A consumer pet brand needs a roaming treat dispenser: a battery dog toy that rolls about a room by itself and drops dry food as it goes. It is for owners whose dogs bolt their meals or are bored indoors. The owner fills it, sets how freely food comes out, starts it and walks away. The dog will chase it, paw it, bite it and hold it still while it is running.

It works indoors on hard floors and short-pile carpet and must pass under a sofa. Food surfaces must suit food-contact rules and be easy to reach for cleaning. Power comes from ordinary AA cells (14.5 × 50.5 mm at most), without a charger. A dog must not get at the cells: their cover needs a tool, and its fastener must not get lost. The toy must meet household limits on radio interference.

A contract manufacturer will make it. The firm has a tool room, presses, machining, plastics moulding, board assembly and packing lines, and regular suppliers of castings, wire goods, fasteners, motors, printed film and rubber.

| Target | Limit |
|---|---|
| Yearly volume | 100,000 |
| Food held | at least 118 ml (half a cup), about 50 g |
| Food pieces | under 13 mm; flow adjustable down to shut |
| Overall size | 195 mm long, 110 mm in the other directions |
| Mass with cells, without food | 550 g at most |
| Top speed, hard floor, fresh cells | 0.6 m/s |
| Play from one set of cells | 5 h |
| Push on anything that is pressed to work | 100 N without damage |
| Drive held still by a dog | no damage |
| Factory cost | 9 US dollars at most |

**Design reasoning**

### What the dog and the floor ask

Three cases size the toy: rolling at 0.6 m/s with 50 g of food, a dog holding the drive still, and 100 N of tooth or paw on a control. The food must also come out by itself, so something has to stir it. At 9 dollars I don't want a separate motor for that.

### A barrel that hangs from its own axle

A two-wheeled body with a tail is the obvious layout. With 96 mm wheels, the 110 mm limit leaves 14 mm for the tail. The tail would also hold the hopper still, so feeding would need a third motor. A 110 mm ball has ample volume, but its shell turns round the works. Filling, outlet and cell access would all have to pass through that moving shell.

I hang a barrel between two coaxial driven wheels, with nothing else on the floor. The motors push against the barrel's weight, so it swings or tumbles at starts and reversals and spills food. The wheels are 96 mm across. The barrel is 111 mm long, 83 mm across at the waist and 88.4 mm at its ends, which clear the floor by 3.8 mm.

The price is traction. Three 23 g cells 28.4 mm below the axle give 0.069 × 9.81 × 0.0284 = 0.019 N m of righting moment. Motors and shell bring it to an estimated 0.03 N m. At a 48 mm radius that is 0.6 N of thrust for a 5 N toy, so door thresholds will stop it. The controller ramps the motors up to travel and starts them at once to tumble.

### Three cells under the food

Three AA cells lie flat at a pitch of 15.3 mm. The outer ones reach √(15.3² + 28.4²) + 7.25 = 39.5 mm from the axle, just inside the door's 39.7 mm. A fourth in the row would reach 43.8 mm, outside the barrel. Two cells at 1.5 W would give 0.5 A for 5 h, or 2.5 Ah, which is too much for an alkaline AA. Three give 4.5 V and 0.33 A, or 1.7 Ah.

### Speed from a motor lying across

The speed asks for 0.6 / (π × 0.096) = 2 turns a second, or 120 rpm. A brushed 130 motor, 12,500 rpm at 6 V, turns at about 9,400 rpm on 4.5 V. Through 64:1 that is 146 rpm unloaded. If the motor stalls at an estimated 0.1 N m at the wheel, it still turns at about 124 rpm with half of the barrel's 0.03 N m on each side.

Between the hopper's end and the barrel's end wall there are 29.6 mm. The motor with its shaft is 36.5 mm long, so it lies across the barrel below the axle, where its mass helps. A worm would turn the corner but waste much of the power. A ten-tooth pinion on a 32-tooth crown gear does it instead, followed by 10:40 and 10:50 spur stages.

The last stage is module 0.6. At 0.5 its centres would be 15 mm apart, and the middle gear would pass 4.7 mm from the axis, through the 6.3 mm radius of the clutch. At 0.6 it passes at 7.7 mm.

The half axle runs in two sintered bronze bushes with 24.5 mm between their centres. If 100 N lands on the middle of a tread, the axle sees 100 × 18.25 = 1,825 N mm at the outer bush. Its weakest section, the clutch pin's cross hole, gets 15.6/24.5 of that, or 1,160 N mm. Over about 5.6 mm³ that is some 210 MPa. The same push sideways gives 100 × 48 = 4,800 N mm at the outer bush and some 550 MPa at the cross hole, before the hole's notch effect. The boron steel's hardening must be worked out for that.

### Letting the dog win

The output gear turns freely on the axle and drives it through a ring with six 25° ramps, pressed on by a 13 N spring. At a mean radius of 5.2 mm and friction of 0.1 to 0.2, the ramps slip at 13 × 5.2 × tan(31° to 36°) = 40 to 50 N mm. Friction on the ring's cross pin adds some, so I expect 0.04 to 0.06 N m. That is above the 0.03 N m that one wheel would carry if it did all the pushing, and below the 0.08 N m that the motor should give at its 0.6 A limit.

### Food in, food out

The food space has about 30 cm² of section over 4.4 cm, or 132 ml. The latch's walled-off room, at one end of the hopper, takes about 10 ml, which leaves about 122 ml to fill. The hollow lid adds about 22 ml, but it is empty when it shuts. The hopper is polypropylene. Lid, slider and both shells also touch food, so their ABS must be a food-contact grade.

The outlet sits at the seam, 90° from the lid. A curved slider moves 16 mm, from shut to an opening of about 13 mm. Roughly 50 ml lies below the outlet's sill and needs a strong swing or a tumble. A full hopper will give more freely at first.

The lid slides 12 mm before it can swing, and a sprung pin catches it 2.2 mm deep. A dog must press and slide together to open it.

### Where a bite goes

The power button's skirt lands on the board after 0.9 mm, so most of the bite bypasses the switch. A rubber pad passes on an estimated 18 N. The latch's key lands on two stops of the hopper after 3 mm, straight below the push.

### Wheels that keep their treads

Each wheel is a closed ABS drum with a welded disc. The TPE tread is moulded over the drum, bonds to it, and has both edges dovetailed under the rims. Drum and disc are welded at rim and hub, and a screw clamps them to the axle.

### What 100,000 a year buys

The volume carries moulds for eighteen different pieces, so one piece can do several jobs. Shells are 2.2 mm ABS with draft, their features drawn straight up or down. Each gear pair runs moulded acetal against moulded nylon. Contacts are stamped from 0.4 mm nickel-plated steel. The axle is cold headed, since turning 200,000 collared bars would cost more. Both drives are the same unit turned end for end, so one set of gear and case tools serves both sides. Motors, bushes, pins, screws and connectors are bought.

### Wires and board

One 21 × 40 mm board lies behind the power button. It drives both motors, limits their current and wakes on a shake. Three pairs of 26 AWG wire end in keyed plugs that go straight down into it. None crosses a turning joint. Each motor has 100 nF across its terminals against interference.

### Building and opening it

Drives are built and greased first. Contacts, button, board and drives then go into the lower shell. Lid, latch, slider and hopper go into the upper shell. Four screws from below close the barrel. The wheels follow, each on one screw, then cells and door. The owner needs only the door's screw, which a nylon washer keeps in place.

### Check against the brief

- **Food held:** not shown. The 122 ml is too close to 118 ml for a rough sum. A fill must be measured, and the hopper enlarged if it falls short.
- **Pieces under 13 mm, adjustable to shut:** the opening is about 13 mm, so pieces near the limit have almost no margin; to be tested. If they jam, the window and the slider's notch must grow.
- **Size:** met, 173 × 96 × 96 mm against 195 × 110 × 110 mm. It passes under a sofa that clears 96 mm.
- **Mass:** met by estimate, 460 g against 550 g.
- **0.6 m/s:** to be tested. The calculated 124 rpm gives 0.62 m/s on fresh cells, before losses in wires and board, and it falls as they drain. Losses above about 4% call for a faster motor.
- **5 h of play:** doubtful; to be tested. At the 1.2 V or so that a cell averages under load, 1.5 W takes 2.1 Ah, about all it can give. If the draw proves that high, play needs more pauses.
- **100 N on pressed controls:** both have solid stops; to be tested. The button's is the board, and the hold of its two screws in ABS, at 50 N each, must be worked out.
- **Drive held still:** on fresh cells the clutch slips first by calculation; wear to be tested. Near 2.7 V the motor may stall first, at 0.06 N m, so the controller must rest it.
- **Floors:** hard floors suit it. Carpet is to be tested, with 3.8 mm of clearance and 0.6 N of thrust. If it sticks, the barrel needs ballast low down.
- **Cleaning:** partly met. The latch's room stands at one end of the hopper and leaves one gap of 27 mm beside it. In the middle it would leave two of 15 mm, too narrow for a finger in a cloth. The mouth is 36 mm wide and 34 mm long, and beside the latch's room it runs on to 40 mm, so that it opens over the gap. But running gaps lead toward the electrics, so the hopper is wiped and never rinsed. Whether that is enough is a question for the buyer; otherwise the hopper must lift out.
- **Food-contact rules:** to be tested on the chosen grades.
- **Cell access:** met for the tool and the captive screw. How well the 1.8 mm door resists chewing is to be tested.
- **Interference:** to be tested.
- **Cost:** not costed yet, and due before release. Two equal drives, brushed motors, timed moves without encoders and feeding without a third motor serve it.
- **Volume:** the moulded, stamped and headed pieces suit 100,000 a year.

design.py (build123d, millimetres) builds the pieces and their assembly, and ends with product, the parts list, where each made piece names the folder of its shop programs. Its other words: bodies: what moves as one, the first standing still; joins: how the copies of a body hold; joints: a tree, each at 0 in the pose drawn; after: joints that move first; holds_by: the pair that keeps a setting, or hand, or load; flexible: thin and springy; stops: copies that meet at the end of a range; couples: gears, screws, belts and cables; followers: pushed along until they touch; rolls: how it runs on the floor; springs: their two ends; cables: drawn only; order: each copy with the way it comes from, and how far; show: about six seconds of the product at work; set: formed after fitting; along: threaded on before the wire is fixed; yearly: how many are made in a year; spec: the ratings, loads, sizes and flows of such a product; turn: leaves its place by turning; drives: what moves each axis; tools: tool points with their payload. Part 1 of 2:

FILE: design.py
"""Roaming treat dispenser: a waisted barrel with a kibble hopper hangs between two driven wheels."""
import functools
from math import acos, atan2, copysign, cos, degrees, pi, radians, sin, sqrt, tan

from build123d import *


# The barrel's pieces are built about the middle of the axle: x along it, -y toward the outlet, z up.
DRAFT = 0.7
PLAY = 0.2  # between mouldings that slide
RIB = 1.4  # inside the shells
BITE = 0.04  # press fits, on the diameter

# Barrel
WAIST_R, END_R, HALF_LENGTH, WALL, END_FILLET = 41.5, 44.2, 55.5, 2.2, 1
REVEAL, LIP_H, LIP_OUT, LIP_IN = 0.3, 1, 1.1, 2.15  # lapped seam
WELL_X, WELL_Y, WELL_D, WELL_FLOOR, WELL_LIP = 48.4, 37.7, 5.8, 2.5, 13.6
WELLS = [(i * WELL_X, j * WELL_Y) for i in (1, -1) for j in (1, -1)]
SHELL_SCREW = (2.6, 10, 4.9, 2.16)  # thread, length, head, head height
SMALL_SCREW = (2.2, 6.5, 4.2, 1.83)
SMALL_PILOT, SMALL_CLEAR, SMALL_BOSS, SMALL_GRIP = 1.75, 2.5, 4.8, 1.6
WINDOW_W, WINDOW_H, WINDOW_FLARE = 13.6, 25, 1.3

# Lid, deck and latch
DECK, DECK_T, RECESS_HALF, RECESS_FRONT = 26.5, 2, 22.2, -29
MOUTH_W, MOUTH_L, MOUTH_Y = 36, 34, 3
MOUTH_SIDE, MOUTH_BACK = 5, 26  # beside the latch's room the mouth reaches further back
GROOVE_X, GROOVE_TOP, NOTCH_Y = 25.4, 30.1, 28.7
GROOVE_ENDS = (-28.4, 29.3)
LID_T, LID_END, EAR_START = 1.8, 30.8, 20
STUB_D, STUB_Y, STUB_Z, STUB_X = 2, -27.15, 28.9, 24.2
LID_SLIDE, LID_SWING = 12, 130
ARROW_TIP, ARROW_BASE, ARROW_W, BARS, BAR_W, BAR_PITCH, GRIP_H = 17, 8.5, 21, 5, 15, 2.3, 0.3
RAIL_NOTCH_Y, EJECTOR_D, EJECTORS = -23, 5, [(i * 15.5, -17) for i in (1, -1)]
PIN_Y, PIN_D, PIN_TOP, PIN_SLOPE = 26, 6.5, 27.5, 24  # catches 2.2 deep; its ramp starts 0.6 under the lid's socket
KEY_W, KEY_Y, KEY_T, KEY_RIBS, KEY_STEP = 10, 37.1, 4.1, 5, 0.7
LATCH_ARM_TOP, LATCH_ARM, LATCH_FOOT, LATCH_TRAVEL = 16.3, 14.2, 9, 3
LATCH_SPRING = dict(wire=0.45, outer=4, active_coils=17, free_length=27.5)  # 1.5 to 2.9 N
LATCH_SEAT = 25.3
LATCH_X, LATCH_ROOM_R, LATCH_ROOM_HALF, LATCH_ROOM_END = 12, 4.3, 5.6, 8.2  # the room that walls the latch off from the food, at the right end of the hopper

# Hopper and outlet slider; angles run from the seam up round the barrel
TUB_R, TUB_HALF, TUB_FLOOR, TUB_T, TUB_CORNER, TUB_SILL = 37.4, 23.7, -19, 1.6, 3.3, -0.7
TUB_LAP, TUB_FIT, TUB_LAP_R = 0.1, 39.6, 37.2  # its end walls stand in grooves of the upper shell
TUB_RIM_FOOT, TUB_RIM = TUB_LAP / 2 - REVEAL, LIP_H + TUB_LAP / 2  # its rim is caught in the seam
TUB_TOP = DECK - 0.1
TUB_SCREWS = [(i * 29.5, j * 17) for i in (1, -1) for j in (1, -1)]
SLIDER_R, SLIDER_T, SLIDER_HALF, SLIDER_FROM, SLIDER_TO = 39.2, 1.6, 12.4, -44.9, 12
SLIDER_SHUT, SLIDER_WIDE, NOTCH_Z = 20.5, -3, 8.2
NUB_W, NUB_H, NUB_Z, NUB_R = 5, 3.4, -3.2, 42.2
FINGER_W, FINGER_ROOT_T, FINGER_T, FINGER_ROOT, FINGER_TIP, FINGER_PRELOAD = 3.6, 1.4, 0.9, -8, -26.5, 0.6  # about 2 N of friction

# Cell bay: three IEC LR6 (AA) cells, 14.5 across at most and 49.2 to 50.5 long
CELL_D, CELL_L, CELL_PITCH, CELL_Z = 14.3, 50.3, 15.3, -28.4
CELLS = [(CELL_PITCH, -1), (0, 1), (-CELL_PITCH, -1)]  # y, and the way along x that the plus end points
BAY_HALF_L, BAY_HALF_W, BAY_FLOOR, BAY_T, BAY_END_T = 27.35, 22.8, -21, 1.6, 1.4
DOOR_L, DOOR_W, DOOR_T, DOOR_GAP, TAB_W, TAB_END = 58, 46.6, 1.8, 0.25, 17, -45.5  # its bed ends beyond the bay's end wall, so that the core behind the tongues draws straight out
TONGUE_W, TONGUE_Y, TONGUE_END, TONGUE_T, TONGUE_SKIN = 8, 16.5, 31, 1.3, 1.2
DOOR_SCREW_X, DOOR_SCREW_SEAT, DOOR_BOSS_Z, DOOR_THREAD, DOOR_SCREW_L = -36, -40, -38.6, 3, 6
INSERT_D, INSERT_L, KEEPER_D, KEEPER_T = 4, 4, 7, 0.5  # heat-set insert M3 and the washer that keeps the screw in the door
INSERT_AT = DOOR_BOSS_Z + KEEPER_T
STRIP_T, PLATE_H, DIMPLE_D, DIMPLE_H = 0.4, 12, 3.6, 0.85  # contacts
TANG_W, TANG_R, TANG_END, LUG_X, LUG_L, LUG_EYE = 3, 0.4, 1.8, 4.8, 7.6, 1.2
CELL_SPRING = dict(wire=0.6, base=9, tip=4.6)  # 8 long when free: 5.8 N on the shortest cell, 7.6 N and 1 mm to spare on the longest
DIVIDER_T, SLOT_W, SLOT_H, SHOULDER_T = 1.1, 0.9, 8.5, 1.05
PLUS_GAP, MINUS_GAP = 6.2, 10.4  # the shoulders at a plus end pass the pip (5.5 at most) and stop a minus end (7 at least)
MARK_X, MARK_L, MARK_W, MARK_DEEP = 18, 6, 1.2, 0.3  # plus and minus in the floor
PLATE_X = BAY_HALF_L - STRIP_T
PLUS_X = PLATE_X - DIMPLE_H
LUG_Z = BAY_FLOOR + LUG_L - TANG_W / 2
TERMINAL_W = BAY_HALF_W - CELL_PITCH / 2 - DIVIDER_T / 2
BRIDGE_W = TERMINAL_W + CELL_PITCH
TERMINAL_Y, BRIDGE_Y = BAY_HALF_W - TERMINAL_W / 2, BRIDGE_W / 2 - BAY_HALF_W
BRIDGE_TANG_Y = BRIDGE_Y - CELL_PITCH / 2

# Power button and board
BUTTON_X, BUTTON_D, BUTTON_FACE, BUTTON_SEAT = 40.5, 12, -42.5, -39.4
BUTTON_STROKE, BUTTON_GAP, PAD_D, PAD_T = 0.9, 0.2, 5, 2  # the skirt lands on the board, and the rubber pad passes about 18 N to the switch
BOARD_X, BOARD_W, BOARD_L, BOARD_T, BOARD_Z = 42, 21, 40, 1.6, -34.5
BOARD_HOLES = [(BUTTON_X - BOARD_X + i * 5.8, i * 8.5) for i in (1, -1)]  # from the board's middle, with the switch midway between them
BOARD_RESTS, BOARD_HOLE_D, BOARD_CORNER = [(-9.5, 8), (4.8, -13)], 2.7, 1
SWITCH_W, SWITCH_H, SWITCH_BODY_H, SWITCH_PLUNGER_D, SWITCH_TRAVEL = 6, 4.3, 3.5, 3.5, 0.25
PAD_SEAT = BOARD_Z - SWITCH_H - BUTTON_GAP - PAD_T
PH = dict(w=5.9, deep=4.5, high=6, mated=8, pitch=2, row=0.55)  # JST PH top-entry socket; its pins stand row off its middle
ZH = dict(w=4.5, deep=3.5, high=4.5, mated=5.6, pitch=1.5, row=0.45)  # JST ZH top-entry socket
CELL_SOCKET, LEFT_SOCKET, RIGHT_SOCKET = (8, -4.8), (8, -11.2), (8, -16.8)  # from the board's middle
WIRE_D = 1  # 26 AWG

# Drive. Its pieces are built with z out along the axle from the plane where the gearcase parts, y up.
SPLIT_X = 38.2
MOTOR_D, MOTOR_FLATS, MOTOR_L, MOTOR_CAP, MOTOR_TABS = 20.1, 15.1, 25, 5, 3  # 130 can
MOTOR_BOSS, MOTOR_BOSS_H, MOTOR_TAIL, MOTOR_TAIL_H, SHAFT_D, SHAFT_L, TAB_PITCH = 6.1, 1.6, 10, 2, 2, 9.5, 13.3
MOTOR_FACE, MOTOR_DROP = 0.5, -16
PINION_TEETH, CROWN_TEETH, MIDDLE_TEETH, OUTPUT_TEETH = 10, 32, 40, 50  # 64:1
FINE, COARSE, SHIFT, BACKLASH, PRESSURE = 0.5, 0.6, 0.4, 0.12, radians(20)
PINION_START, PINION_L, PINION_LEAD = 2.4, 4.3, 0.25
CROWN_IN, CROWN_OUT, CROWN_TIP, CROWN_ROOT = 7.9, 9, 2.25, 3.4
CROWN_THRUST, CROWN_FLOAT = 0.03, 0.25  # its teeth push it onto the cover's boss, and there it is in full mesh
CROWN_FOOT, CROWN_BACK, CROWN_END = -1.5, 4.5, 8.1
MIDDLE_FOOT, MIDDLE_FROM, MIDDLE_TO, MIDDLE_END = 1.9, 4.9, 7.7, 12.1
OUTPUT_FROM, OUTPUT_TO = 8.1, 11.8
GEAR_PIN_D, GEAR_PIN_L, GEAR_PIN_FROM, GEAR_BORE, GEAR_HUB = 2, 20, -6.3, 2.1, 4.2
CROWN_AT = Vector(12.5, MOTOR_DROP)
SECOND_CENTRES = FINE * (PINION_TEETH + MIDDLE_TEETH) / 2
THIRD_CENTRES = COARSE * (PINION_TEETH + OUTPUT_TEETH) / 2
MIDDLE_ANGLE = degrees(atan2(CROWN_AT.Y, CROWN_AT.X) + acos((THIRD_CENTRES**2 + CROWN_AT.length**2 - SECOND_CENTRES**2) / (2 * THIRD_CENTRES * CROWN_AT.length)))
MIDDLE_AT = Vector(THIRD_CENTRES, 0).rotate(Axis.Z, MIDDLE_ANGLE)
MESH_ANGLE = degrees(atan2(MIDDLE_AT.Y - CROWN_AT.Y, MIDDLE_AT.X - CROWN_AT.X))
CASE_T, CASE_FLOOR, COVER_ROOF = 1.5, -MOTOR_FLATS / 2, 12.8
ROOM_RADII = (16.1, 9.9, 11)  # round the output, crown and middle gears
CASE_SCREWS = [(-21.3, 0.5), (17, 16.2), (27.6, -18.2)]
PEG_D, PEG_Y, NOSE_D, NOSE_END, TAIL_D, TAIL_END = 4, 12, 12.2, 20.5, 11, -11.7
INNER_BUSH, OUTER_BUSH = (4, 8, 4), (5, 9, 5)  # bore, outside, length
INNER_BUSH_AT, OUTER_BUSH_AT, SEAT_LAND = -10.5, 13.5, 2.8
AXLE_FROM, AXLE_END, AXLE_AF, JOURNAL_PLAY = -10.3, 31.8, 4.3, 0.1
AXLE_STEP, WHEEL_HEX_FROM, COLLAR_D, COLLAR_T = 2, 21.1, 8, 1.5
CLUTCH_PIN_D, CLUTCH_PIN_L, CLUTCH_PIN_AT = 1.5, 8, 7.1  # ISO 8752; it drives the ring 3.3 from the axis, so that the ring slides freely under load
CLIP_AT, CLIP_GROOVE, CLIP_D, CLIP_T, WASHER = -6.3, 3.2, 7, 0.6, (4.3, 9, 0.8)  # DIN 6799 3.2 and ISO 7089 M4
RING_D, RING_FROM, RING_SEAT, DOGS, DOG_H, DOG_TIP, DOG_FLANK, DOG_IN = 12.6, 4.4, 5.4, 6, 0.6, 0.9, 65, 4.4
CLUTCH_SPRING = dict(wire=0.7, outer=7, active_coils=5, free_length=17)  # 13 N; the greased clutch slips at 0.04 to 0.06 N m, before the motor stalls
CLUTCH_SPRING_AT = CLIP_AT + CLIP_T + WASHER[2]
AXLE_THREAD, AXLE_THREAD_L = 2.5, 7.5

# Wheels, built with z outward from the inner face
WHEEL_R, WHEEL_X, WHEEL_W, WHEEL_T, WHEEL_FILLET = 48, 57.2, 29.3, 2, 2.5
RIM_R, RIM_EDGE_R, TREAD_FROM, TREAD_W, TREAD_EDGE_R = 47.45, 46.2, 8.1, 14.3, 47.85
GROOVES, GROOVE_W, GROOVE_DEEP, TREAD_SPINE = 72, 1.2, 0.5, 1.8
SEAT_R, SEAT_FROM, SEAT_T, TREAD_KEYS, WHEEL_RIBS = 46, 4.6, 1.7, 6, 6
DOVETAIL, DOVETAIL_R = 1, 47  # both edges of the tread reach under the rims
RIDGE_H, RIDGE_W, HUB_RIDGE_R = 0.3, 0.7, 2.2  # energy directors; the wheel is drawn as the weld starts, before they melt down
TREAD_PINCH = 0.1  # of the tread's edge by the disc, once the weld has closed
DISC_RIM = TREAD_FROM - RIDGE_H + TREAD_PINCH
CENTRE_HOLE, HUB_D, HUB_RECESS_D, HUB_RECESS = 5.5, 8.8, 13.4, 2.3
HUB_FLOOR = SPLIT_X + AXLE_END - WHEEL_X
HUB_TOP = HUB_FLOOR + WHEEL_T
WHEEL_SCREW_SEAT, WHEEL_SCREW_L, WHEEL_SCREW_CLEAR = HUB_TOP + 1.8, 10, 2.8  # the screw clamps drum and disc to the axle

UP = (Align.CENTER, Align.CENTER, Align.MIN)
DOWN = (Align.CENTER, Align.CENTER, Align.MAX)


# ---------------------------------------------------------------- shared shapes
def post(d, start, end, draft=DRAFT):
    """A round post or hole on the z axis, d across at start and widening by the draft toward end."""
    far = d + 2 * abs(end - start) * tan(radians(draft))
    base = Plane((0, 0, start), z_dir=(0, 0, end - start), x_dir=(1, 0, 0))
    return Solid.make_cone(d / 2, far / 2, abs(end - start), base) if draft else Solid.make_cylinder(d / 2, abs(end - start), base)


def block(xs, ys, start, end, draft=DRAFT):
    """A block, rib or pocket that spans xs and ys at start and widens by the draft toward end."""
    grow = abs(end - start) * tan(radians(draft))
    (x0, x1), (y0, y1) = sorted(xs), sorted(ys)
    rims = [Wire.make_polygon([(x0 - g, y0 - g, z), (x1 + g, y0 - g, z), (x1 + g, y1 + g, z), (x0 - g, y1 + g, z)]) for g, z in ((0, start), (grow, end))]
    sides = [Face(Wire.make_polygon([a @ 0, a @ 1, b @ 1, b @ 0])) for a, b in zip(rims[0].order_edges(), rims[1].order_edges())]
    return Solid(Shell([*sides, *map(Face, rims)])).fix()


def both(half):
    return -half, half


def barrel_r(x):
    return WAIST_R + (END_R - WAIST_R) * (x / HALF_LENGTH) ** 2


def plan(inset, half_length, corner=0):
    """The barrel's outline at the seam, inset from the skin."""
    edge, waist = barrel_r(half_length) - inset, WAIST_R - inset
    with BuildSketch() as outline:
        with BuildLine():
            for side in (1, -1):
                Bezier((-half_length, side * edge), (0, side * (2 * waist - edge)), (half_length, side * edge))
                Line((side * half_length, -edge), (side * half_length, edge))
        make_face()
        if corner:
            fillet(outline.vertices(), corner)
    return outline.sketch


@functools.cache
def barrel(inset, side):
    """The upper (1) or lower (-1) half of the barrel as a solid, inset from the skin, with drafted ends."""
    end = HALF_LENGTH - inset
    with BuildPart() as half:
        revolve(split(plan(inset, HALF_LENGTH + 1), Plane.XZ, Keep.BOTTOM, mode=Mode.PRIVATE), Axis.X, 180)
        add(block(both(end), both(60), 0, 50, -DRAFT), mode=Mode.INTERSECT)
        fillet([e for e in half.edges() if e.bounding_box().max.Z > 30 and e.bounding_box().size.X < 2], END_FILLET)
    return half.part if side > 0 else half.part.rotate(Axis.X, 180)


def roller(r, half=60):
    """A cylinder on the axle."""
    return Solid.make_cylinder(r, 2 * half, Plane((-half, 0, 0), x_dir=(0, 0, -1), z_dir=(1, 0, 0)))


def swept(corners, start, end):
    """A section of (x, r) corners swept round the axle, between two angles from the seam at the outlet."""
    section = Face(Wire.make_polygon([(x, -r, 0) for x, r in corners]))
    return Solid.revolve(section.rotate(Axis.X, -start), end - start, Axis((0, 0, 0), (-1, 0, 0)))


def sector(inner, outer, start, end, xs):
    """Part of a ring round the axle."""
    return swept([(xs[0], inner), (xs[1], inner), (xs[1], outer), (xs[0], outer)], start, end)


def window():
    """The oval outlet window, flared toward the outside."""
    with BuildPart() as cutter:
        for depth, flare in ((WAIST_R - 6, 0), (WAIST_R - WALL - 0.6, 0), (WAIST_R + 0.2, WINDOW_FLARE + 0.3)):
            with BuildSketch(Plane.XZ.offset(depth)):
                SlotOverall(WINDOW_H + 2 * flare, WINDOW_W + 2 * flare, rotation=90)
        loft(ruled=True)
    return cutter.part


def drive_seats():
    """The holes across the seam for the gearcases' noses and pegs."""
    with BuildPart() as cutter:
        with BuildSketch(Plane.YZ.offset(HALF_LENGTH - WALL - 1), Plane.YZ.offset(-HALF_LENGTH - 1)):
            Circle((NOSE_D + PLAY) / 2)
            with Locations(*[(y, 0) for y in both(PEG_Y)]):
                Circle((PEG_D + PLAY) / 2)
        extrude(amount=WALL + 2)
    return cutter.part


def lid_groove(side):
    """The groove for a stub and an ear of the lid, open to the inside."""
    r = GROOVE_TOP - STUB_Z
    with BuildPart() as groove:
        with BuildSketch(Plane.YZ.offset(RECESS_HALF - 2)) as outline:
            Polygon((STUB_Y - r - 0.1, DECK - 6), (NOTCH_Y + 0.9, DECK - 6), (NOTCH_Y + 0.3, GROOVE_TOP), (STUB_Y - r, GROOVE_TOP), align=None)
            fillet(outline.vertices().group_by(Axis.Y)[-1].sort_by(Axis.X)[0], r)
        extrude(amount=GROOVE_X - RECESS_HALF + 2)
        split(bisect_by=Plane((RECESS_HALF - 0.05, 0, GROOVE_TOP), z_dir=(1, 0, -tan(radians(3)))))
    return groove.part if side > 0 else groove.part.mirror(Plane.YZ)


def lid_recess():
    """The bed of the lid, with the notches for its ears."""
    return [block(both(RECESS_HALF), (RECESS_FRONT, 45), DECK, 45, 0.55), block(both(GROOVE_X), (NOTCH_Y, 45), DECK, 45)]


def key_land():
    """Blunts the skin's edge under the latch's key."""
    return Pos(LATCH_X, 0) * block(both(KEY_W / 2 + 0.15), (KEY_Y + KEY_T / 2 - 0.2, 45), 10.4, 25, 3)


def key_shaft():
    """The opening for the latch's key."""
    return Pos(LATCH_X, 0) * block(both(KEY_W / 2), (KEY_Y - KEY_T / 2, KEY_Y + KEY_T / 2), 23, -0.5, 0.55)


def latch_room(grow, start, end, draft, beyond=0):
    """The room round the latch, grown on all sides and by beyond toward the hopper's end; it widens by the draft toward end."""
    r, half, key = LATCH_ROOM_R + grow, LATCH_ROOM_HALF + grow, KEY_Y - KEY_T
    last = LATCH_ROOM_END + grow + beyond
    with BuildSketch() as outline:
        with BuildLine():
            Polyline((0, PIN_Y - r), (last, PIN_Y - r), (last, 45), (-half, 45), (-half, key), (-r, PIN_Y))
            ThreePointArc((-r, PIN_Y), (-r * sqrt(0.5), PIN_Y - r * sqrt(0.5)), (0, PIN_Y - r))
        make_face()
    face = outline.face() if outline.face().normal_at().Z * (end - start) > 0 else -outline.face()
    return Pos(LATCH_X, 0, start) * Solid.extrude_taper(face, (0, 0, end - start), -draft)


def tub_section(grow):
    """The hopper's outside below the seam, grown, as a bar along the axle."""
    with BuildPart() as bar:
        with BuildSketch(Plane.YZ) as section:
            Circle(TUB_R + grow)
            split(bisect_by=Plane.XZ.offset(grow - TUB_FLOOR), keep=Keep.BOTTOM)
            fillet(section.vertices().group_by(Axis.Y)[0], TUB_CORNER + grow)
        extrude(amount=TUB_HALF, both=True)
    return bar.part


def door_outline(gap):
    with BuildSketch() as outline:
        RectangleRounded(DOOR_L + 2 * gap, DOOR_W + 2 * gap, 2 + gap)
        with Locations((TAB_END / 2, 0)):
            SlotOverall(-TAB_END + 2 * gap, TAB_W + 2 * gap)
    return outline.sketch


def door_prism(gap):
    return Solid.extrude(door_outline(gap).face(), (0, 0, -50))


def tongue_ways():
    """Where the door's tongues pass under the skin."""
    return [block((BAY_HALF_L - 1, TONGUE_END + 0.5), (y - TONGUE_W / 2 - 0.3, y + TONGUE_W / 2 + 0.3), -30, -45, 0) for y in both(TONGUE_Y)]


# ---------------------------------------------------------------- shells
def make_upper_shell():
    skin, inside = barrel(0, 1), barrel(1, 1)
    with BuildPart() as shell:
        add(skin)
        add(barrel(WALL, 1), mode=Mode.SUBTRACT)
        # lid recess: deck, side walls, grooves and the notches for the ears
        add(block(both(RECESS_HALF + 1.5), both(34), DECK - DECK_T, 45) & inside)
        for side in (1, -1):
            # ribs on both sides of the hopper's end wall, and the ends of the lid's groove
            for x, clear in ((TUB_HALF - TUB_T - 1.65, block(both(30), both(45), 0, DECK - DECK_T - 3, 0) & roller(TUB_LAP_R)),
                             (TUB_HALF + 0.35, block(both(30), [y + copysign(PLAY, y) for y in GROOVE_ENDS], DECK, 0) + roller(TUB_LAP_R))):
                add((block((side * x, side * (x + 1.3)), both(45), TUB_RIM + TUB_LAP, DECK - 1.5, 0.55) & inside) - clear)
            for y in GROOVE_ENDS:
                add(block((side * (RECESS_HALF + 1), side * (GROOVE_X + RIB)), (y, y * 1.2), DECK - DECK_T, 45) & inside)
        add(lid_recess(), mode=Mode.SUBTRACT)
        for side in (1, -1):
            add(block((side * (GROOVE_X + 0.3), side * (GROOVE_X + 0.3 + RIB)), both(34), DECK, 45, 0.55) & inside)
            add(lid_groove(side), mode=Mode.SUBTRACT)
        add(block(both(MOUTH_W / 2), (MOUTH_Y - MOUTH_L / 2, MOUTH_Y + MOUTH_L / 2), DECK + 1, DECK - DECK_T - 1, 1), mode=Mode.SUBTRACT)
        add(block((-MOUTH_W / 2, MOUTH_SIDE), (MOUTH_Y, MOUTH_BACK), DECK + 1, DECK - DECK_T - 1, 1), mode=Mode.SUBTRACT)
        # latch: walls of its room, guide tube for the pin, opening for the key
        add((latch_room(1.3, TUB_RIM + TUB_LAP / 2, DECK - 1, 0.55) & inside) - latch_room(0, TUB_RIM, DECK, -0.55))
        with Locations((LATCH_X, PIN_Y)):
            add(post(PIN_D + 2.9, LATCH_ARM_TOP, DECK - 1))
            add(post(PIN_D + PLAY, DECK + 1, LATCH_ARM_TOP - 1, 0.55), mode=Mode.SUBTRACT)
        add(key_shaft(), mode=Mode.SUBTRACT)
        add(key_land(), mode=Mode.SUBTRACT)
        add(Pos(LATCH_X, 0) * block(both(KEY_W / 2 + 0.3), (KEY_Y - KEY_T, KEY_Y - KEY_T / 2 + 0.3), 19.8, 15), mode=Mode.SUBTRACT)
        # bosses for the hopper
        for x, y in TUB_SCREWS:
            add(Pos(x, y) * post(SMALL_BOSS + 0.4, TUB_TOP, 45) & inside)
            add(block((x * 0.89, x), (y - 1.2, y + 1.2), DECK, 45) & inside)
            add(Pos(x, y) * post(SMALL_PILOT - 0.12, TUB_TOP + 9, TUB_TOP - 1, 0.55), mode=Mode.SUBTRACT)
        # ribs that hold the gearcases down, guides of the slider
        for side in (1, -1):
            add(block((side * (SPLIT_X - 0.5 - RIB), side * (SPLIT_X - 0.5)), both(5), ROOM_RADII[0] + CASE_T + 0.15, 45, 0.55) & inside)
            add(block((side * (SLIDER_HALF + 0.5), side * (SLIDER_HALF + 0.5 + RIB)), (-45, -30), TUB_RIM + TUB_LAP, DECK - 1.5, 0.55) & inside - roller(SLIDER_R - SLIDER_T))
        # bosses for the shell screws, rebate of the seam, outlet
        for x, y in WELLS:
            add(Pos(x, y) * post(5.6, 0, 30) & inside)
            add(block((x - 1.7, x + 1.7), (y, y * 1.2), 0, 30) & inside)
            add(Pos(x, y) * post(1.9, 15, -1, 0.55), mode=Mode.SUBTRACT)
        extrude(plan(LIP_OUT - 0.1, HALF_LENGTH - LIP_OUT + 0.1, 1) - plan(WALL + 0.2, HALF_LENGTH - WALL - 0.2, 1), LIP_H + 0.1, dir=(0, 0, 1), mode=Mode.SUBTRACT)
        add(window(), mode=Mode.SUBTRACT)
        add(drive_seats(), mode=Mode.SUBTRACT)
    return shell.part


def door_recess():
    """The bed of the door, with the pocket for its boss."""
    return [door_prism(DOOR_GAP) - barrel(DOOR_T, -1), Pos(DOOR_SCREW_X, 0) * post(9.2, INSERT_AT, -45)]


def well_lands():
    """Blunts the skin's edge where each screw well runs out of it."""
    return [Pos(x, y + copysign(1.3, y)) * post(WELL_D - 0.6, -WELL_LIP, -35, 0.55) for x, y in WELLS]


def button_hole():
    return Pos(BUTTON_X, 0) * post(BUTTON_D + 0.3, BUTTON_SEAT, -45)


def bay_pocket():
    return block(both(BAY_HALF_L), both(BAY_HALF_W), BAY_FLOOR, -45, 0.55)


def bay_ribs(end):
    """The shoulders that hold the contacts in their slots at one end of the bay, and one divider."""
    back, front, tip = end * (BAY_HALF_L - SLOT_W), end * (BAY_HALF_L - SLOT_W - SHOULDER_T), BAY_FLOOR - SLOT_H
    y, root = end * CELL_PITCH / 2, BAY_FLOOR + 0.5
    with BuildPart() as ribs:
        add(block((front, back), both(BAY_HALF_W + 0.6), tip, root, 0.55))
        for middle, way in CELLS:
            add(block(both(BAY_HALF_L), [middle + half for half in both((PLUS_GAP if way == end else MINUS_GAP) / 2)], tip, root, -0.55), mode=Mode.SUBTRACT)
        add(block((back - end * 0.4, end * (BAY_HALF_L + 0.6)), (y - DIVIDER_T / 2 + 0.1, y + DIVIDER_T / 2 - 0.1), tip, root, 0.55))
        add(block(both(BAY_HALF_L - 1.6), (y - RIB / 2, y + RIB / 2), BAY_FLOOR - 4.5, root, 0.55))
    return ribs.part


def polarity_marks():
    """A plus and a minus under each cell."""
    with BuildPart() as marks:
        with BuildSketch(Plane.XY.offset(BAY_FLOOR)):
            for y, way in CELLS:
                with Locations((way * MARK_X, y), (-way * MARK_X, y)):
                    Rectangle(MARK_W, MARK_L)
                with Locations((way * MARK_X, y)):
                    Rectangle(MARK_L, MARK_W)
        extrude(amount=MARK_DEEP)
    return marks.part


def make_lower_shell():
    skin, inside = barrel(0, -1), barrel(1, -1)
    bay_top = BAY_FLOOR + BAY_T
    with BuildPart() as shell:
        add(skin)
        add(barrel(WALL, -1), mode=Mode.SUBTRACT)
        split(bisect_by=Plane.XY.offset(-REVEAL), keep=Keep.BOTTOM)
        # lip of the seam, outlet, seats of the drives
        extrude(Pos(0, 0, -REVEAL) * (plan(LIP_OUT, HALF_LENGTH - LIP_OUT, 1.2) - plan(LIP_IN, HALF_LENGTH - LIP_IN, 0.4)), REVEAL + LIP_H, dir=(0, 0, 1))
        add(block(both(WINDOW_W / 2 + 1), (-45, -30), -REVEAL, 5, 0), mode=Mode.SUBTRACT)
        add(block(both(60), both(PEG_Y + PEG_D), -REVEAL, 5, 0), mode=Mode.SUBTRACT)
        # the hopper's rim takes the lip's place, except at the slider
        add(block(both(TUB_HALF), both(45), -REVEAL, 5, 0) - block(both(SLIDER_HALF), (-45, -30), -1, 5, 0), mode=Mode.SUBTRACT)
        add(window(), mode=Mode.SUBTRACT)
        add(drive_seats(), mode=Mode.SUBTRACT)
        # screw wells
        for x, y in WELLS:
            add(Pos(x, y) * post(WELL_D + 2.6, -REVEAL, -35) & inside)
            add(block((x, x * 1.2), (y - 2.6, y + 2.6), -REVEAL, -35) & inside)
            add(block((x - 2.6, x + 2.6), (y, y * 1.2), -REVEAL, -35) & inside)
            add(block((x, x * 1.2), (y, y * 1.2), -REVEAL, -35) & inside)
        with Locations(*WELLS):
            add(post(5.6, 0, -1))
            add(post(WELL_D, -WELL_FLOOR, -35, 0.55), mode=Mode.SUBTRACT)
            add(post(SHELL_SCREW[0] + 0.4, 1, -WELL_FLOOR - 1, 0), mode=Mode.SUBTRACT)
        add(well_lands(), mode=Mode.SUBTRACT)
        # cell bay, with the ledge for the door
        ledge = (door_prism(DOOR_GAP + 1.7) & inside) - barrel(DOOR_T + 1.9, -1)
        add(ledge - tongue_ways())
        add(block(both(BAY_HALF_L + BAY_END_T), both(BAY_HALF_W + BAY_T), bay_top, -45, 0.55) & inside)
        with Locations((DOOR_SCREW_X, 0)):
            add(post(2 * INSERT_D + 0.4, INSERT_AT + INSERT_L + 1, INSERT_AT + 1))
            add(post(12.4, INSERT_AT + 1.6, DOOR_BOSS_Z - 1.2))
        add(bay_pocket(), mode=Mode.SUBTRACT)
        add(door_recess(), mode=Mode.SUBTRACT)
        for way in tongue_ways():
            add((way & barrel(TONGUE_SKIN, -1)) - barrel(TONGUE_SKIN + TONGUE_T + 0.7, -1), mode=Mode.SUBTRACT)
        for end in (1, -1):
            add(bay_ribs(end))
            for first, last in ((TERMINAL_Y, TERMINAL_Y + LUG_X), (BRIDGE_TANG_Y, BRIDGE_TANG_Y)):
                ys = (end * (first - TANG_W / 2 - PLAY), end * (last + TANG_W / 2 + PLAY))
                add(block((end * (PLATE_X - TANG_R), end * BAY_HALF_L), ys, BAY_FLOOR, bay_top + 1, 0), mode=Mode.SUBTRACT)
        add(polarity_marks(), mode=Mode.SUBTRACT)
        # hole for the insert of the door's screw
        add(Pos(DOOR_SCREW_X, 0) * post(INSERT_D, INSERT_AT + INSERT_L + 2, INSERT_AT - 1, 0), mode=Mode.SUBTRACT)
        # power button and board
        add(Pos(BUTTON_X, 0) * post(BUTTON_D + 3.6, BUTTON_SEAT, -45) & inside)
        add(button_hole(), mode=Mode.SUBTRACT)
        for x, y in BOARD_HOLES:
            add(Pos(BOARD_X + x, y) * post(SMALL_BOSS, BOARD_Z, -45) & inside)
            add(Pos(BOARD_X + x, y) * post(SMALL_PILOT - 0.05, BOARD_Z - 5.9, BOARD_Z + 1, 0.55), mode=Mode.SUBTRACT)
        for x, y in BOARD_RESTS:
            add(Pos(BOARD_X + x, y) * block(both(RIB / 2), both(2), BOARD_Z, -45) & inside)
        # the slider's guides reach to the hopper and the bay, and shut its pocket off from the electrics
        for side in (1, -1):
            add(block((side * (SLIDER_HALF + 0.5), side * (SLIDER_HALF + 0.5 + RIB)), (-45, -BAY_HALF_W - 1.3), -REVEAL, -35, 0.55) & inside - tub_section(PLAY))
        add(block(both(SLIDER_HALF + 1.2), (-BAY_HALF_W - BAY_T + 0.1, -BAY_HALF_W), TUB_FLOOR - PLAY, bay_top - 0.5))
        # cradles for the gearcases' tails, fences and combs for the wires
        for side in (1, -1):
            add(block((side * (BAY_HALF_L + 0.9 - RIB), side * (BAY_HALF_L + 0.9)), both(8.5), -1, bay_top - 0.5, 0.55))
            add(block((side * (TUB_HALF - 0.5), side * (TUB_HALF + 0.8)), both(11), bay_top + 2.4, bay_top - 0.5, 0.55))
            add(block((side * 11.4, side * (11.4 + RIB)), (BAY_HALF_W + 1, 45), -21.5, -35) & inside)
            add(block((side * 10, side * 14), (25.8, 29.4), -24.5, -20, 0), mode=Mode.SUBTRACT)
        add(roller((TAIL_D + PLAY) / 2, 30), mode=Mode.SUBTRACT)
    return shell.part


# ---------------------------------------------------------------- lid and latch
def rail_notches():
    return [block((side * (RECESS_HALF - 1.1), side * 30), (RAIL_NOTCH_Y - 0.7, RAIL_NOTCH_Y + 0.7), DECK + 1.2, DECK - 1, 5) for side in (1, -1)]


def make_lid():
    foot, half, front = DECK + 0.05, RECESS_HALF - PLAY, RECESS_FRONT + 0.25
    with BuildPart() as lid:
        add(block(both(half), (front, LID_END), foot, 45, -0.55))
        fillet(lid.edges().filter_by(Axis.X).group_by(Axis.Z)[0].sort_by(Axis.Y)[0], STUB_Y - front)
        add(block(both(GROOVE_X - 0.3), (EAR_START, LID_END), foot, GROOVE_TOP - PLAY, -0.55))
        add(barrel(0, 1), mode=Mode.INTERSECT)
        add(block(both(half - LID_T), (STUB_Y + 0.6, LID_END - LID_T), foot, 45, -0.55) & barrel(LID_T, 1), mode=Mode.SUBTRACT)
        # socket for the latch pin
        add(Pos(LATCH_X, PIN_Y) * post(PIN_D + 2.9, foot + 0.15, 40) & barrel(1, 1))
        add(Pos(LATCH_X, PIN_Y) * post(PIN_D + 0.3, 35, foot - 1, 0.55) & barrel(LID_T, 1), mode=Mode.SUBTRACT)
        # notches in the rails, marks of the ejector pins
        add(rail_notches(), mode=Mode.SUBTRACT)
        for at in EJECTORS:
            add(Pos(at) * post(EJECTOR_D, 45, foot + 1, 0) & barrel(LID_T - 0.1, 1), mode=Mode.SUBTRACT)
        # hinge stubs
        with BuildSketch(Plane.YZ.offset(half - 1), Plane.YZ.offset(-STUB_X)):
            with Locations((STUB_Y, STUB_Z)):
                Circle(STUB_D / 2)
        extrude(amount=STUB_X - half + 1)
        # ribbed grip in the shape of an arrow
        with BuildSketch(Plane.XY.offset(35), mode=Mode.PRIVATE) as grip:
            Polygon((-ARROW_W / 2, ARROW_BASE), (ARROW_W / 2, ARROW_BASE), (0, ARROW_TIP), align=None)
            offset(amount=-1, kind=Kind.INTERSECTION, mode=Mode.SUBTRACT)
            for k, width in ((1, 8), (2, 3)):
                with Locations((0, ARROW_BASE + 0.5 + k * 2)):
                    Rectangle(width, 1)
            with Locations(*[(0, ARROW_BASE + 0.6 - k * BAR_PITCH) for k in range(1, BARS + 1)]):
                Rectangle(BAR_W, 1.3)
        add((extrude(grip.sketch, 10, dir=(0, 0, 1), mode=Mode.PRIVATE) & barrel(-GRIP_H, 1)) - barrel(1, 1))
    return lid.part


def make_latch():
    front, back = KEY_Y - KEY_T / 2 + 0.1, KEY_Y + KEY_T / 2 - 0.1
    half, risers = KEY_W / 2 - 0.1, [back - k * KEY_STEP for k in range(KEY_RIBS)]
    treads = [sqrt(WAIST_R**2 - y**2) + 0.3 for y in risers]
    with BuildPart() as latch:
        # key: its ribs are steps that follow the barrel
        for end in (LATCH_FOOT, treads[-1]):
            add(block(both(half), (front, back), LATCH_ARM, end, -0.55))
        for y, z in zip(risers[1:], treads):
            add(block(both(KEY_W), (y, 45), z, 25, 1), mode=Mode.SUBTRACT)
        add(block(both(PIN_D / 2 + 0.5), (PIN_Y, front + 1), LATCH_ARM, LATCH_ARM_TOP, 0))
        add(Pos(0, PIN_Y) * post(PIN_D + 1, LATCH_ARM, LATCH_ARM_TOP, 0))
        pin = Pos(0, PIN_Y) * post(PIN_D + 0.1, LATCH_ARM_TOP, PIN_TOP + 2, -0.55)
        add(pin.split(Plane((0, PIN_Y, PIN_TOP), z_dir=(0, sin(radians(PIN_SLOPE)), cos(radians(PIN_SLOPE)))), Keep.BOTTOM))
        add(Pos(0, PIN_Y) * post(LATCH_SPRING["outer"] + 0.2, LATCH_SEAT, LATCH_FOOT, 0.55), mode=Mode.SUBTRACT)
    return latch.part


# ---------------------------------------------------------------- hopper and outlet
def tub_room():
    with BuildPart() as room:
        add(block(both(TUB_HALF - TUB_T), both(50), TUB_TOP, TUB_FLOOR + TUB_T, -0.55))
        add(roller(TUB_R - TUB_T) + block(both(30), both(TUB_R - TUB_T), 0, 40, 0), mode=Mode.INTERSECT)
        split(bisect_by=Plane.XY.offset(TUB_RIM), keep=Keep.BOTTOM)
        fillet([e for e in room.edges() if e.center().Z < -1], 2.5)
        add(latch_room(1.3, TUB_RIM, TUB_FLOOR, 0.55, 1), mode=Mode.SUBTRACT)
    return room.part


def tub_corners():
    """Where the end walls give way to the deck."""
    return [block(both(40), (y - copysign(TUB_LAP, y), y * 1.5), DECK - DECK_T - TUB_LAP, 40, 3) for y in GROOVE_ENDS]


def outlet_sill():
    """The front wall is lower behind the outlet."""
    return block(both(WINDOW_W / 2 + PLAY), (-45, -30), TUB_SILL, 25, 3)


def make_hopper():  # holds more than 118 ml
    outside, key_front = block(both(TUB_HALF), both(50), TUB_TOP, TUB_FLOOR, -0.55), KEY_Y - KEY_T / 2 - 0.1
    with BuildPart() as tub:
        add(outside & roller(TUB_R))
        split(bisect_by=Plane.XY.offset(TUB_RIM_FOOT), keep=Keep.BOTTOM)
        fillet([e for e in tub.edges() if e.center().Z < -2], TUB_CORNER)
        # end walls, which reach to the upper shell, and the rim that lies in the seam
        add((outside & roller(TUB_FIT)).split(Plane.XY.offset(TUB_RIM)))
        add(block(both(TUB_HALF - TUB_T), both(50), TUB_TOP, TUB_RIM, -0.55), mode=Mode.SUBTRACT)
        add(outside & extrude(Pos(0, 0, TUB_RIM_FOOT) * plan(LIP_OUT + PLAY, TUB_HALF), TUB_RIM - TUB_RIM_FOOT, dir=(0, 0, 1), mode=Mode.PRIVATE))
        add(block(both(SLIDER_HALF + PLAY), (-45, -30), -5, 5, 0) - roller(TUB_R), mode=Mode.SUBTRACT)
        add(tub_room(), mode=Mode.SUBTRACT)
        # floor of the latch's room, hollow below: a lip inside its walls, the spring's post, a guide and two stops for the key
        add(latch_room(-0.3, TUB_RIM_FOOT, TUB_FLOOR - 1, 0.55, LATCH_ROOM_HALF - LATCH_ROOM_END), mode=Mode.SUBTRACT)
        # a rib stays under the key's outer stop
        add(block((LATCH_X + LATCH_ROOM_HALF + 1.3, 30), (PIN_Y - LATCH_ROOM_R + 0.3, 45), TUB_RIM_FOOT, TUB_FLOOR - 1, 0.55), mode=Mode.SUBTRACT)
        add((latch_room(-PLAY, TUB_RIM, TUB_RIM + 1.5, -5) & roller(WAIST_R - WALL - PLAY)) - latch_room(-1.5, TUB_RIM, TUB_RIM + 2, 1))
        add(Pos(LATCH_X, PIN_Y) * post(2.6, TUB_RIM + 9, TUB_RIM))
        add(Pos(LATCH_X, 0) * block(both(KEY_W / 2), (key_front - 1.2, key_front), LATCH_ARM - LATCH_TRAVEL - 0.4, TUB_RIM, 0.55))
        for side in (1, -1):
            add(Pos(LATCH_X, 0) * block((side * (KEY_W / 2 - 1.4), side * (KEY_W / 2 + 0.1)), (key_front - 0.6, KEY_Y + 1.3), LATCH_FOOT - LATCH_TRAVEL, TUB_RIM, 0.55))
            # flange for the screws, which closes the lid's groove
            add(block((side * (TUB_HALF - 1), side * 33), both(30), TUB_TOP, TUB_TOP - SMALL_GRIP, 0))
            # floor and end stop of the groove for the lid's stub
            xs, stop = (side * (TUB_HALF - TUB_T + 0.1), side * (TUB_HALF - 0.1)), STUB_Y + LID_SLIDE + STUB_D / 2
            add(block(xs, (-27.6, stop + 1), TUB_TOP, STUB_Z - STUB_D / 2 - 0.1, 0))
            add(block(xs, (stop, stop + 3), TUB_TOP, GROOVE_TOP - 0.3, -0.55))
            # cheek that covers the slider's slit, horn that backs the slider and runs out in the floor's fillet
            add(block((side * (WINDOW_W / 2), side * (SLIDER_HALF + PLAY - 0.3)), (-45, -34.9), 10.5, TUB_FLOOR + 4, 0.55) & roller(TUB_R - 0.05))
            add(block((side * 9, side * 10.3), (-45, -32), 20, TUB_FLOOR + 2, 0.55) & roller(TUB_R - 0.05))
        add([*tub_corners(), outlet_sill()], mode=Mode.SUBTRACT)
        with Locations(*TUB_SCREWS):
            add(post(SMALL_CLEAR, TUB_TOP + 1, TUB_TOP - 3, 0), mode=Mode.SUBTRACT)
    return tub.part


def make_outlet_slider():
    inner, middle = SLIDER_R - SLIDER_T, radians(FINGER_ROOT + FINGER_TIP) / 2
    lean = (FINGER_ROOT_T - FINGER_T) / radians(FINGER_ROOT - FINGER_TIP)
    finger_back = Pos(0, lean * sin(middle), lean * cos(middle)) * roller(inner + (FINGER_ROOT_T + FINGER_T) / 2 + 0.04)
    with BuildPart() as slider:
        add(sector(inner, SLIDER_R, SLIDER_FROM, SLIDER_TO, both(SLIDER_HALF)))
        with BuildSketch(Plane.XZ.offset(30)):
            with Locations((0, NOTCH_Z + 3)):
                SlotCenterToCenter(6, WINDOW_W, rotation=90)
        extrude(amount=15, mode=Mode.SUBTRACT)
        with BuildSketch(Plane.XZ.offset(NUB_R)):
            with Locations((0, NUB_Z)):
                SlotOverall(NUB_W - 0.4, NUB_H - 0.4)
        extrude(amount=-(NUB_R - inner - 0.6), taper=-3)
        fillet(slider.faces().sort_by(Axis.Y)[0].edges(), 0.6)
        # two tapered, sprung fingers rub on the hopper and keep the setting
        for side in (1, -1):
            edge, slit = side * (SLIDER_HALF - FINGER_W), side * (SLIDER_HALF - FINGER_W - 1)
            add(sector(30, 45, SLIDER_FROM - 1, FINGER_ROOT, (slit, edge)), mode=Mode.SUBTRACT)
            add(sector(30, 45, SLIDER_FROM - 1, FINGER_TIP, (edge, side * 15)), mode=Mode.SUBTRACT)
            add(sector(30, 45, SLIDER_FROM - 1, FINGER_ROOT, (slit, side * 15)) - finger_back, mode=Mode.SUBTRACT)
            pad = Solid.make_cylinder(1.3, FINGER_W, Plane((edge, -(TUB_R - FINGER_PRELOAD + 1.3), 0), z_dir=(side, 0, 0))).rotate(Axis.X, -FINGER_TIP - 2.2)
            add(pad & roller(inner + 0.1))
    return slider.part


# ---------------------------------------------------------------- cell bay
def door_counterbore():
    return Pos(DOOR_SCREW_X, 0) * post(6.1, DOOR_SCREW_SEAT, -45)


def make_battery_door():
    with BuildPart() as door:
        add((door_prism(0) & barrel(0, -1)) - barrel(DOOR_T, -1))
        for y in both(TONGUE_Y):
            ys = (y - TONGUE_W / 2, y + TONGUE_W / 2)
            add((block((BAY_HALF_L - 1.3, TONGUE_END), ys, -30, -45, 0) & barrel(TONGUE_SKIN + 0.1, -1)) - barrel(TONGUE_SKIN + 0.1 + TONGUE_T, -1))
        # ribs that hold the middle cell in
        for x in both(14):
            add(block((x - 0.6, x + 0.6), both(4), CELL_Z - 7.45, -45) & barrel(1, -1))
        add(Pos(DOOR_SCREW_X, 0) * post(8.6, DOOR_BOSS_Z, -45) & barrel(1, -1))
        add(door_counterbore(), mode=Mode.SUBTRACT)
        add(Pos(DOOR_SCREW_X, 0) * post(3.2, DOOR_BOSS_Z + 1, -45, 0), mode=Mode.SUBTRACT)
    return door.part


def contact_plate(width):
    """The flat part of a contact: x across, y up from the bay's floor."""
    half = width / 2 - 0.1
    return [(half, 0), (half, PLATE_H - 2), (half - 2, PLATE_H), (2 - half, PLATE_H), (-half, PLATE_H - 2), (-half, 0)]


def dimples(middle, ys):
    """Where the cells at ys meet the contact whose middle lies at that y."""
    return [(y - middle, BAY_FLOOR - CELL_Z) for y in ys]


TERMINAL = dict(width=TERMINAL_W, spots=dimples(TERMINAL_Y, [CELL_PITCH]), tang_x=0, lug_x=LUG_X)
BRIDGE = dict(width=BRIDGE_W, spots=dimples(BRIDGE_Y, [0, -CELL_PITCH]), tang_x=BRIDGE_TANG_Y - BRIDGE_Y, lug_x=None)


def contact(width, spots, tang_x, lug_x, bent):
    """A stamped contact; z points at the cells. A dimple meets a plus pip or centres a spring. The tang passes the bay's floor and is bent over behind it;
    the lug stands upright there, so that its lead is soldered clear of the plastic."""
    mid = TANG_R + STRIP_T / 2
    with BuildPart() as strip:
        with BuildSketch():
            Polygon(*contact_plate(width), align=None)
            if lug_x:
                with Locations((lug_x, 0)):
                    Rectangle(TANG_W, LUG_L, align=(Align.CENTER, Align.MAX))
                with Locations((lug_x, TANG_W / 2 - LUG_L)):
                    Circle(LUG_EYE / 2, mode=Mode.SUBTRACT)
        extrude(amount=STRIP_T)
        with Locations(*spots):
            add(post(DIMPLE_D, STRIP_T + DIMPLE_H, STRIP_T, 45))
            add(post(DIMPLE_D, DIMPLE_H, 0, 45), mode=Mode.SUBTRACT)
        with BuildSketch(Plane.YZ.offset(tang_x)):
            with BuildLine():
                neck = Line((0, STRIP_T / 2), (TANG_R - BAY_T, STRIP_T / 2))
                turn = JernArc(neck @ 1, neck % 1, mid, -90) if bent else PolarLine(neck @ 1, mid * pi / 2, 180)
                PolarLine(turn @ 1, TANG_END, direction=turn % 1)
            trace(line_width=STRIP_T)
        extrude(amount=TANG_W / 2, both=True)
    return strip.part


def make_cell_bridge(bent=True):
    return contact(**BRIDGE, bent=bent)


def make_cell_terminal(bent=True):
    return contact(**TERMINAL, bent=bent)


def make_power_button():
    with BuildPart() as button:
        add(post(BUTTON_D, BUTTON_SEAT, BUTTON_FACE, -1))
        fillet(button.edges().group_by(Axis.Z)[0], 0.6)
        # the skirt stops on the shell one way and on the board the other
        add(post(BUTTON_D + 2.6, BOARD_Z - BUTTON_STROKE, BUTTON_SEAT, -1))
        add(post(BUTTON_D, BUTTON_SEAT + 1, BOARD_Z, 1), mode=Mode.SUBTRACT)
        add(post(BUTTON_D - 2.8, PAD_SEAT + 0.5, BOARD_Z, 1), mode=Mode.SUBTRACT)
        add(post(PAD_D + 0.3, PAD_SEAT, BOARD_Z, 1), mode=Mode.SUBTRACT)
    return button.part


def make_board():
    with BuildPart() as board:
        with BuildSketch():
            RectangleRounded(BOARD_W, BOARD_L, BOARD_CORNER)
            with Locations(*BOARD_HOLES):
                Circle(BOARD_HOLE_D / 2, mode=Mode.SUBTRACT)
        extrude(amount=BOARD_T)
    return board.part


# ---------------------------------------------------------------- gearcase
def gear_room(grow):
    """The outline round the three gears."""
    centres = (Vector(0, 0), CROWN_AT, MIDDLE_AT)
    with BuildSketch() as outline:
        with BuildLine():
            ends = []
            for (a, ra), (b, rb) in zip(zip(centres, ROOM_RADII), [*zip(centres, ROOM_RADII)][1:] + [(centres[0], ROOM_RADII[0])]):
                out = (b - a).normalized().rotate(Axis.Z, -degrees(acos((ra - rb) / (b - a).length)))
                ends.append(Line(a + out * (ra + grow), b + out * (rb + grow)))
            for line, following in zip(ends, ends[1:] + ends[:1]):
                TangentArc(line @ 1, following @ 0, tangent=line % 1)
        make_face()
    return outline.sketch


def tray(grow, depth):
    """The room round the gears from the parting to depth, with draft."""
    return Solid.extrude_taper(gear_room(grow).face() if depth > 0 else -gear_room(grow).face(), (0, 0, depth), DRAFT)

def motor_room(grow, depth):
    side = MOTOR_D / 2 + 0.1 + grow
    return block((MOTOR_FACE - MOTOR_L - 0.1 - grow, MOTOR_FACE + 0.1 + grow), (MOTOR_DROP - side, MOTOR_DROP + side), 0, depth, -0.55)


def motor_seats():
    """Half-round seats for the motor's two bosses, and a slot for its terminals."""
    with BuildPart() as cutter:
        for d, length in ((MOTOR_BOSS, MOTOR_L + 3 + CASE_T + 0.4), (MOTOR_TAIL, 4)):
            with BuildSketch(Plane.YZ.offset(MOTOR_FACE - MOTOR_L - 3)):
                with Locations((MOTOR_DROP, 0)):
                    Circle((d + 0.1) / 2)
            extrude(amount=length)
        add(block((MOTOR_FACE - MOTOR_L - 3, MOTOR_FACE - MOTOR_L + 1), [MOTOR_DROP + y for y in both(TAB_PITCH / 2 + 0.7)], -1.4, 1.4, 0))
    return cutter.part


def lug(at, width):
    """A screw's lug, tied to the wall."""
    nearest = min(Vector(0, 0), CROWN_AT + (MIDDLE_AT - CROWN_AT) * 0.4, MIDDLE_AT * 0.6, key=lambda c: (Vector(at) - c).length)
    way = (nearest - Vector(at)).normalized()
    with BuildSketch() as outline:
        SlotCenterPoint(Vector(at) + way * 2.5, Vector(at), width)
    return outline.sketch


def seat(d, floor, mouth):
    """A press seat, d across, for a bush or a pin: a parallel land at its floor, then a cone that leads in."""
    land = floor + (SEAT_LAND if mouth > floor else -SEAT_LAND)
    return post(d, floor, land, 0) + post(d, land, mouth, 0.6)


def make_gearcase():
    back = CASE_FLOOR - CASE_T
    with BuildPart() as case:
        add(tray(CASE_T, back))
        add(motor_room(CASE_T, back))
        for at in CASE_SCREWS:
            extrude(-lug(at, SMALL_BOSS).face(), SMALL_GRIP, taper=1)
            add(Pos(*at) * post(SMALL_BOSS - 0.2, 0, -6.8, -DRAFT))
        add(post(TAIL_D + 3, back + 0.1, BAY_HALF_L + 1.15 - SPLIT_X, 0))
        add(post(TAIL_D, back + 0.1, TAIL_END, 0))
        add(tray(0, CASE_FLOOR), mode=Mode.SUBTRACT)
        add(motor_room(0, CASE_FLOOR), mode=Mode.SUBTRACT)
        add(block((MOTOR_FACE + 0.1, MOTOR_FACE + CASE_T - 0.1), (MOTOR_DROP - 8, MOTOR_DROP + 8), 0, CASE_FLOOR - 0.5, 0.55))
        add(motor_seats(), mode=Mode.SUBTRACT)
        # seat of the inner bush, posts for the gear pins
        add(post(TAIL_D - 0.4, INNER_BUSH_AT + INNER_BUSH[2], back + 0.5))
        add(seat(INNER_BUSH[1] - BITE, INNER_BUSH_AT, -5), mode=Mode.SUBTRACT)
        chamfer([e for e in case.edges().filter_by(GeomType.CIRCLE) if abs(e.radius - INNER_BUSH[1] / 2) < 0.1 and e.center().Z > CASE_FLOOR], 0.3)
        add(post(INNER_BUSH[0] + 1, TAIL_END, -5, 1), mode=Mode.SUBTRACT)
        for at, top in ((CROWN_AT, CROWN_FOOT + CROWN_THRUST - CROWN_FLOAT), (MIDDLE_AT, MIDDLE_FOOT - PLAY)):
            with Locations(at):
                add(post(GEAR_HUB + 0.2, top, back + 0.5))
                add(seat(GEAR_PIN_D - BITE / 2, GEAR_PIN_FROM, top + 1), mode=Mode.SUBTRACT)
        with Locations(*CASE_SCREWS):
            add(post(SMALL_PILOT - 0.05, -5.7, 1, 0.55), mode=Mode.SUBTRACT)
    return case.part


def make_gear_cover():
    top, wall = COVER_ROOF + CASE_T, HALF_LENGTH - WALL - SPLIT_X
    with BuildPart() as cover:
        add(tray(CASE_T, top))
        add(motor_room(CASE_T, CASE_T - CASE_FLOOR))
        for at in CASE_SCREWS:
            extrude(lug(at, SMALL_BOSS), SMALL_GRIP, taper=1)
        add(tray(0, COVER_ROOF), mode=Mode.SUBTRACT)
        add(motor_room(0, -CASE_FLOOR), mode=Mode.SUBTRACT)
        add(block((MOTOR_FACE + 0.1, MOTOR_FACE + CASE_T - 0.1), (MOTOR_DROP - 8, MOTOR_DROP - 0.2), 0, top, 0.55) & (tray(0.7, top - 0.5) + motor_room(0.7, 0.7 - CASE_FLOOR)))
        add(motor_seats(), mode=Mode.SUBTRACT)
        # nose with the outer bush, and two pegs that take the drive's torque into the shells
        add(post(NOSE_D + 3, top - 0.1, wall - 0.15, -3))
        add(post(NOSE_D, top - 0.1, NOSE_END, -0.55))
        with Locations(*[(x, 0) for x in both(PEG_Y)]):
            add(post(PEG_D, top - 0.1, wall + WALL - 0.2, -0.55))
        add(seat(OUTER_BUSH[1] - BITE, OUTER_BUSH_AT + OUTER_BUSH[2], COVER_ROOF - 1), mode=Mode.SUBTRACT)
        chamfer([e for e in cover.edges().filter_by(GeomType.CIRCLE) if abs(e.radius - OUTER_BUSH[1] / 2) < 0.1 and e.center().Z < top], 0.3)
        add(post(OUTER_BUSH[0] + 1, NOSE_END, OUTER_BUSH_AT, 1), mode=Mode.SUBTRACT)
        for at, foot in ((CROWN_AT, CROWN_END + CROWN_THRUST), (MIDDLE_AT, MIDDLE_END + PLAY)):
            with Locations(at):
                add(post(GEAR_HUB + 0.2, foot, top - 0.5))
                add(post(GEAR_HUB, top + 0.5, top - 0.5))
                add(post(GEAR_PIN_D + 0.05, GEAR_PIN_FROM + GEAR_PIN_L + 0.1, foot - 1, 0.55), mode=Mode.SUBTRACT)
                add(post(GEAR_PIN_D, foot + 0.35, foot - 0.1, 45), mode=Mode.SUBTRACT)
        with Locations(*CASE_SCREWS):
            add(post(SMALL_CLEAR, -1, SMALL_GRIP + 1, 0), mode=Mode.SUBTRACT)
    return cover.part


# ---------------------------------------------------------------- gears
def involute(angle):
    return tan(angle) - angle


def half_tooth(module, teeth, shift, thinning, r):
    """Half the angle of an involute tooth at radius r."""
    base = module * teeth / 2 * cos(PRESSURE)
    thick = module * (pi / 2 + 2 * shift * tan(PRESSURE)) - thinning
    return thick / (module * teeth) + involute(PRESSURE) - involute(acos(min(base / r, 1)))


def spur(module, teeth):
    """A spur gear's outline with a tooth on +x. Pinions are shifted out; the wheels are shifted in and carry the backlash."""
    pinion = teeth == PINION_TEETH
    shift, thinning = (SHIFT, 0) if pinion else (-SHIFT, BACKLASH)
    pitch = module * teeth / 2
    tip, root = pitch + module * (shift + (0.85 if pinion else 1)), pitch + module * (shift - 1.25)
    start = max(root, pitch * cos(PRESSURE))

    def point(k, side, r):
        return Vector(r, 0).rotate(Axis.Z, 360 * k / teeth + side * degrees(half_tooth(module, teeth, shift, thinning, r)))

    edges = []
    for k in range(teeth):
        for side in (-1, 1):
            edges.append(Edge.make_three_point_arc(*(point(k, side, r) for r in (start, (start + tip) / 2, tip))))
            if start > root:
                edges.append(Edge.make_line(point(k, side, root), point(k, side, start)))
        edges.append(Edge.make_line(point(k, -1, tip), point(k, 1, tip)))
        edges.append(Edge.make_line(point(k, 1, root), point(k + 1, -1, root)))
    return Face(Wire(edges))


def crown_section(r):
    """A crown tooth at radius r: the rack tooth that fits the pinion there."""
    rolling = r * PINION_TEETH / CROWN_TEETH
    slope = tan(acos(FINE * PINION_TEETH / 2 * cos(PRESSURE) / rolling))
    half = (2 * pi * r / CROWN_TEETH - BACKLASH) / 2 - rolling * half_tooth(FINE, PINION_TEETH, SHIFT, 0, rolling)
    return Wire.make_polygon([(r, side * (half + (z - rolling) * slope), z) for side, z in ((1, CROWN_TIP), (1, CROWN_ROOT), (-1, CROWN_ROOT), (-1, CROWN_TIP))])


def make_pinion():
    with BuildPart() as pinion:
        extrude(spur(FINE, PINION_TEETH), PINION_L, dir=(0, 0, 1))
        add(post(SHAFT_D - BITE, -1, PINION_L + 1, 0), mode=Mode.SUBTRACT)
        chamfer(pinion.edges().filter_by(lambda e: e.is_closed), PINION_LEAD)
    return pinion.part


def make_crown_gear():
    with BuildPart() as gear:
        add(post(2 * CROWN_OUT + 0.2, CROWN_ROOT, CROWN_BACK, 0))
        with PolarLocations(0, CROWN_TEETH):
            add(Solid.make_loft([crown_section(CROWN_IN), crown_section(CROWN_OUT)], ruled=True))
        add(post(GEAR_HUB, CROWN_FOOT, CROWN_ROOT))
        extrude(Pos(0, 0, CROWN_BACK) * Rot(0, 0, MESH_ANGLE - 180) * spur(FINE, PINION_TEETH), CROWN_END - CROWN_BACK, dir=(0, 0, 1))
        add(post(GEAR_BORE, CROWN_FOOT - 1, CROWN_END + 1, 0), mode=Mode.SUBTRACT)
    return gear.part
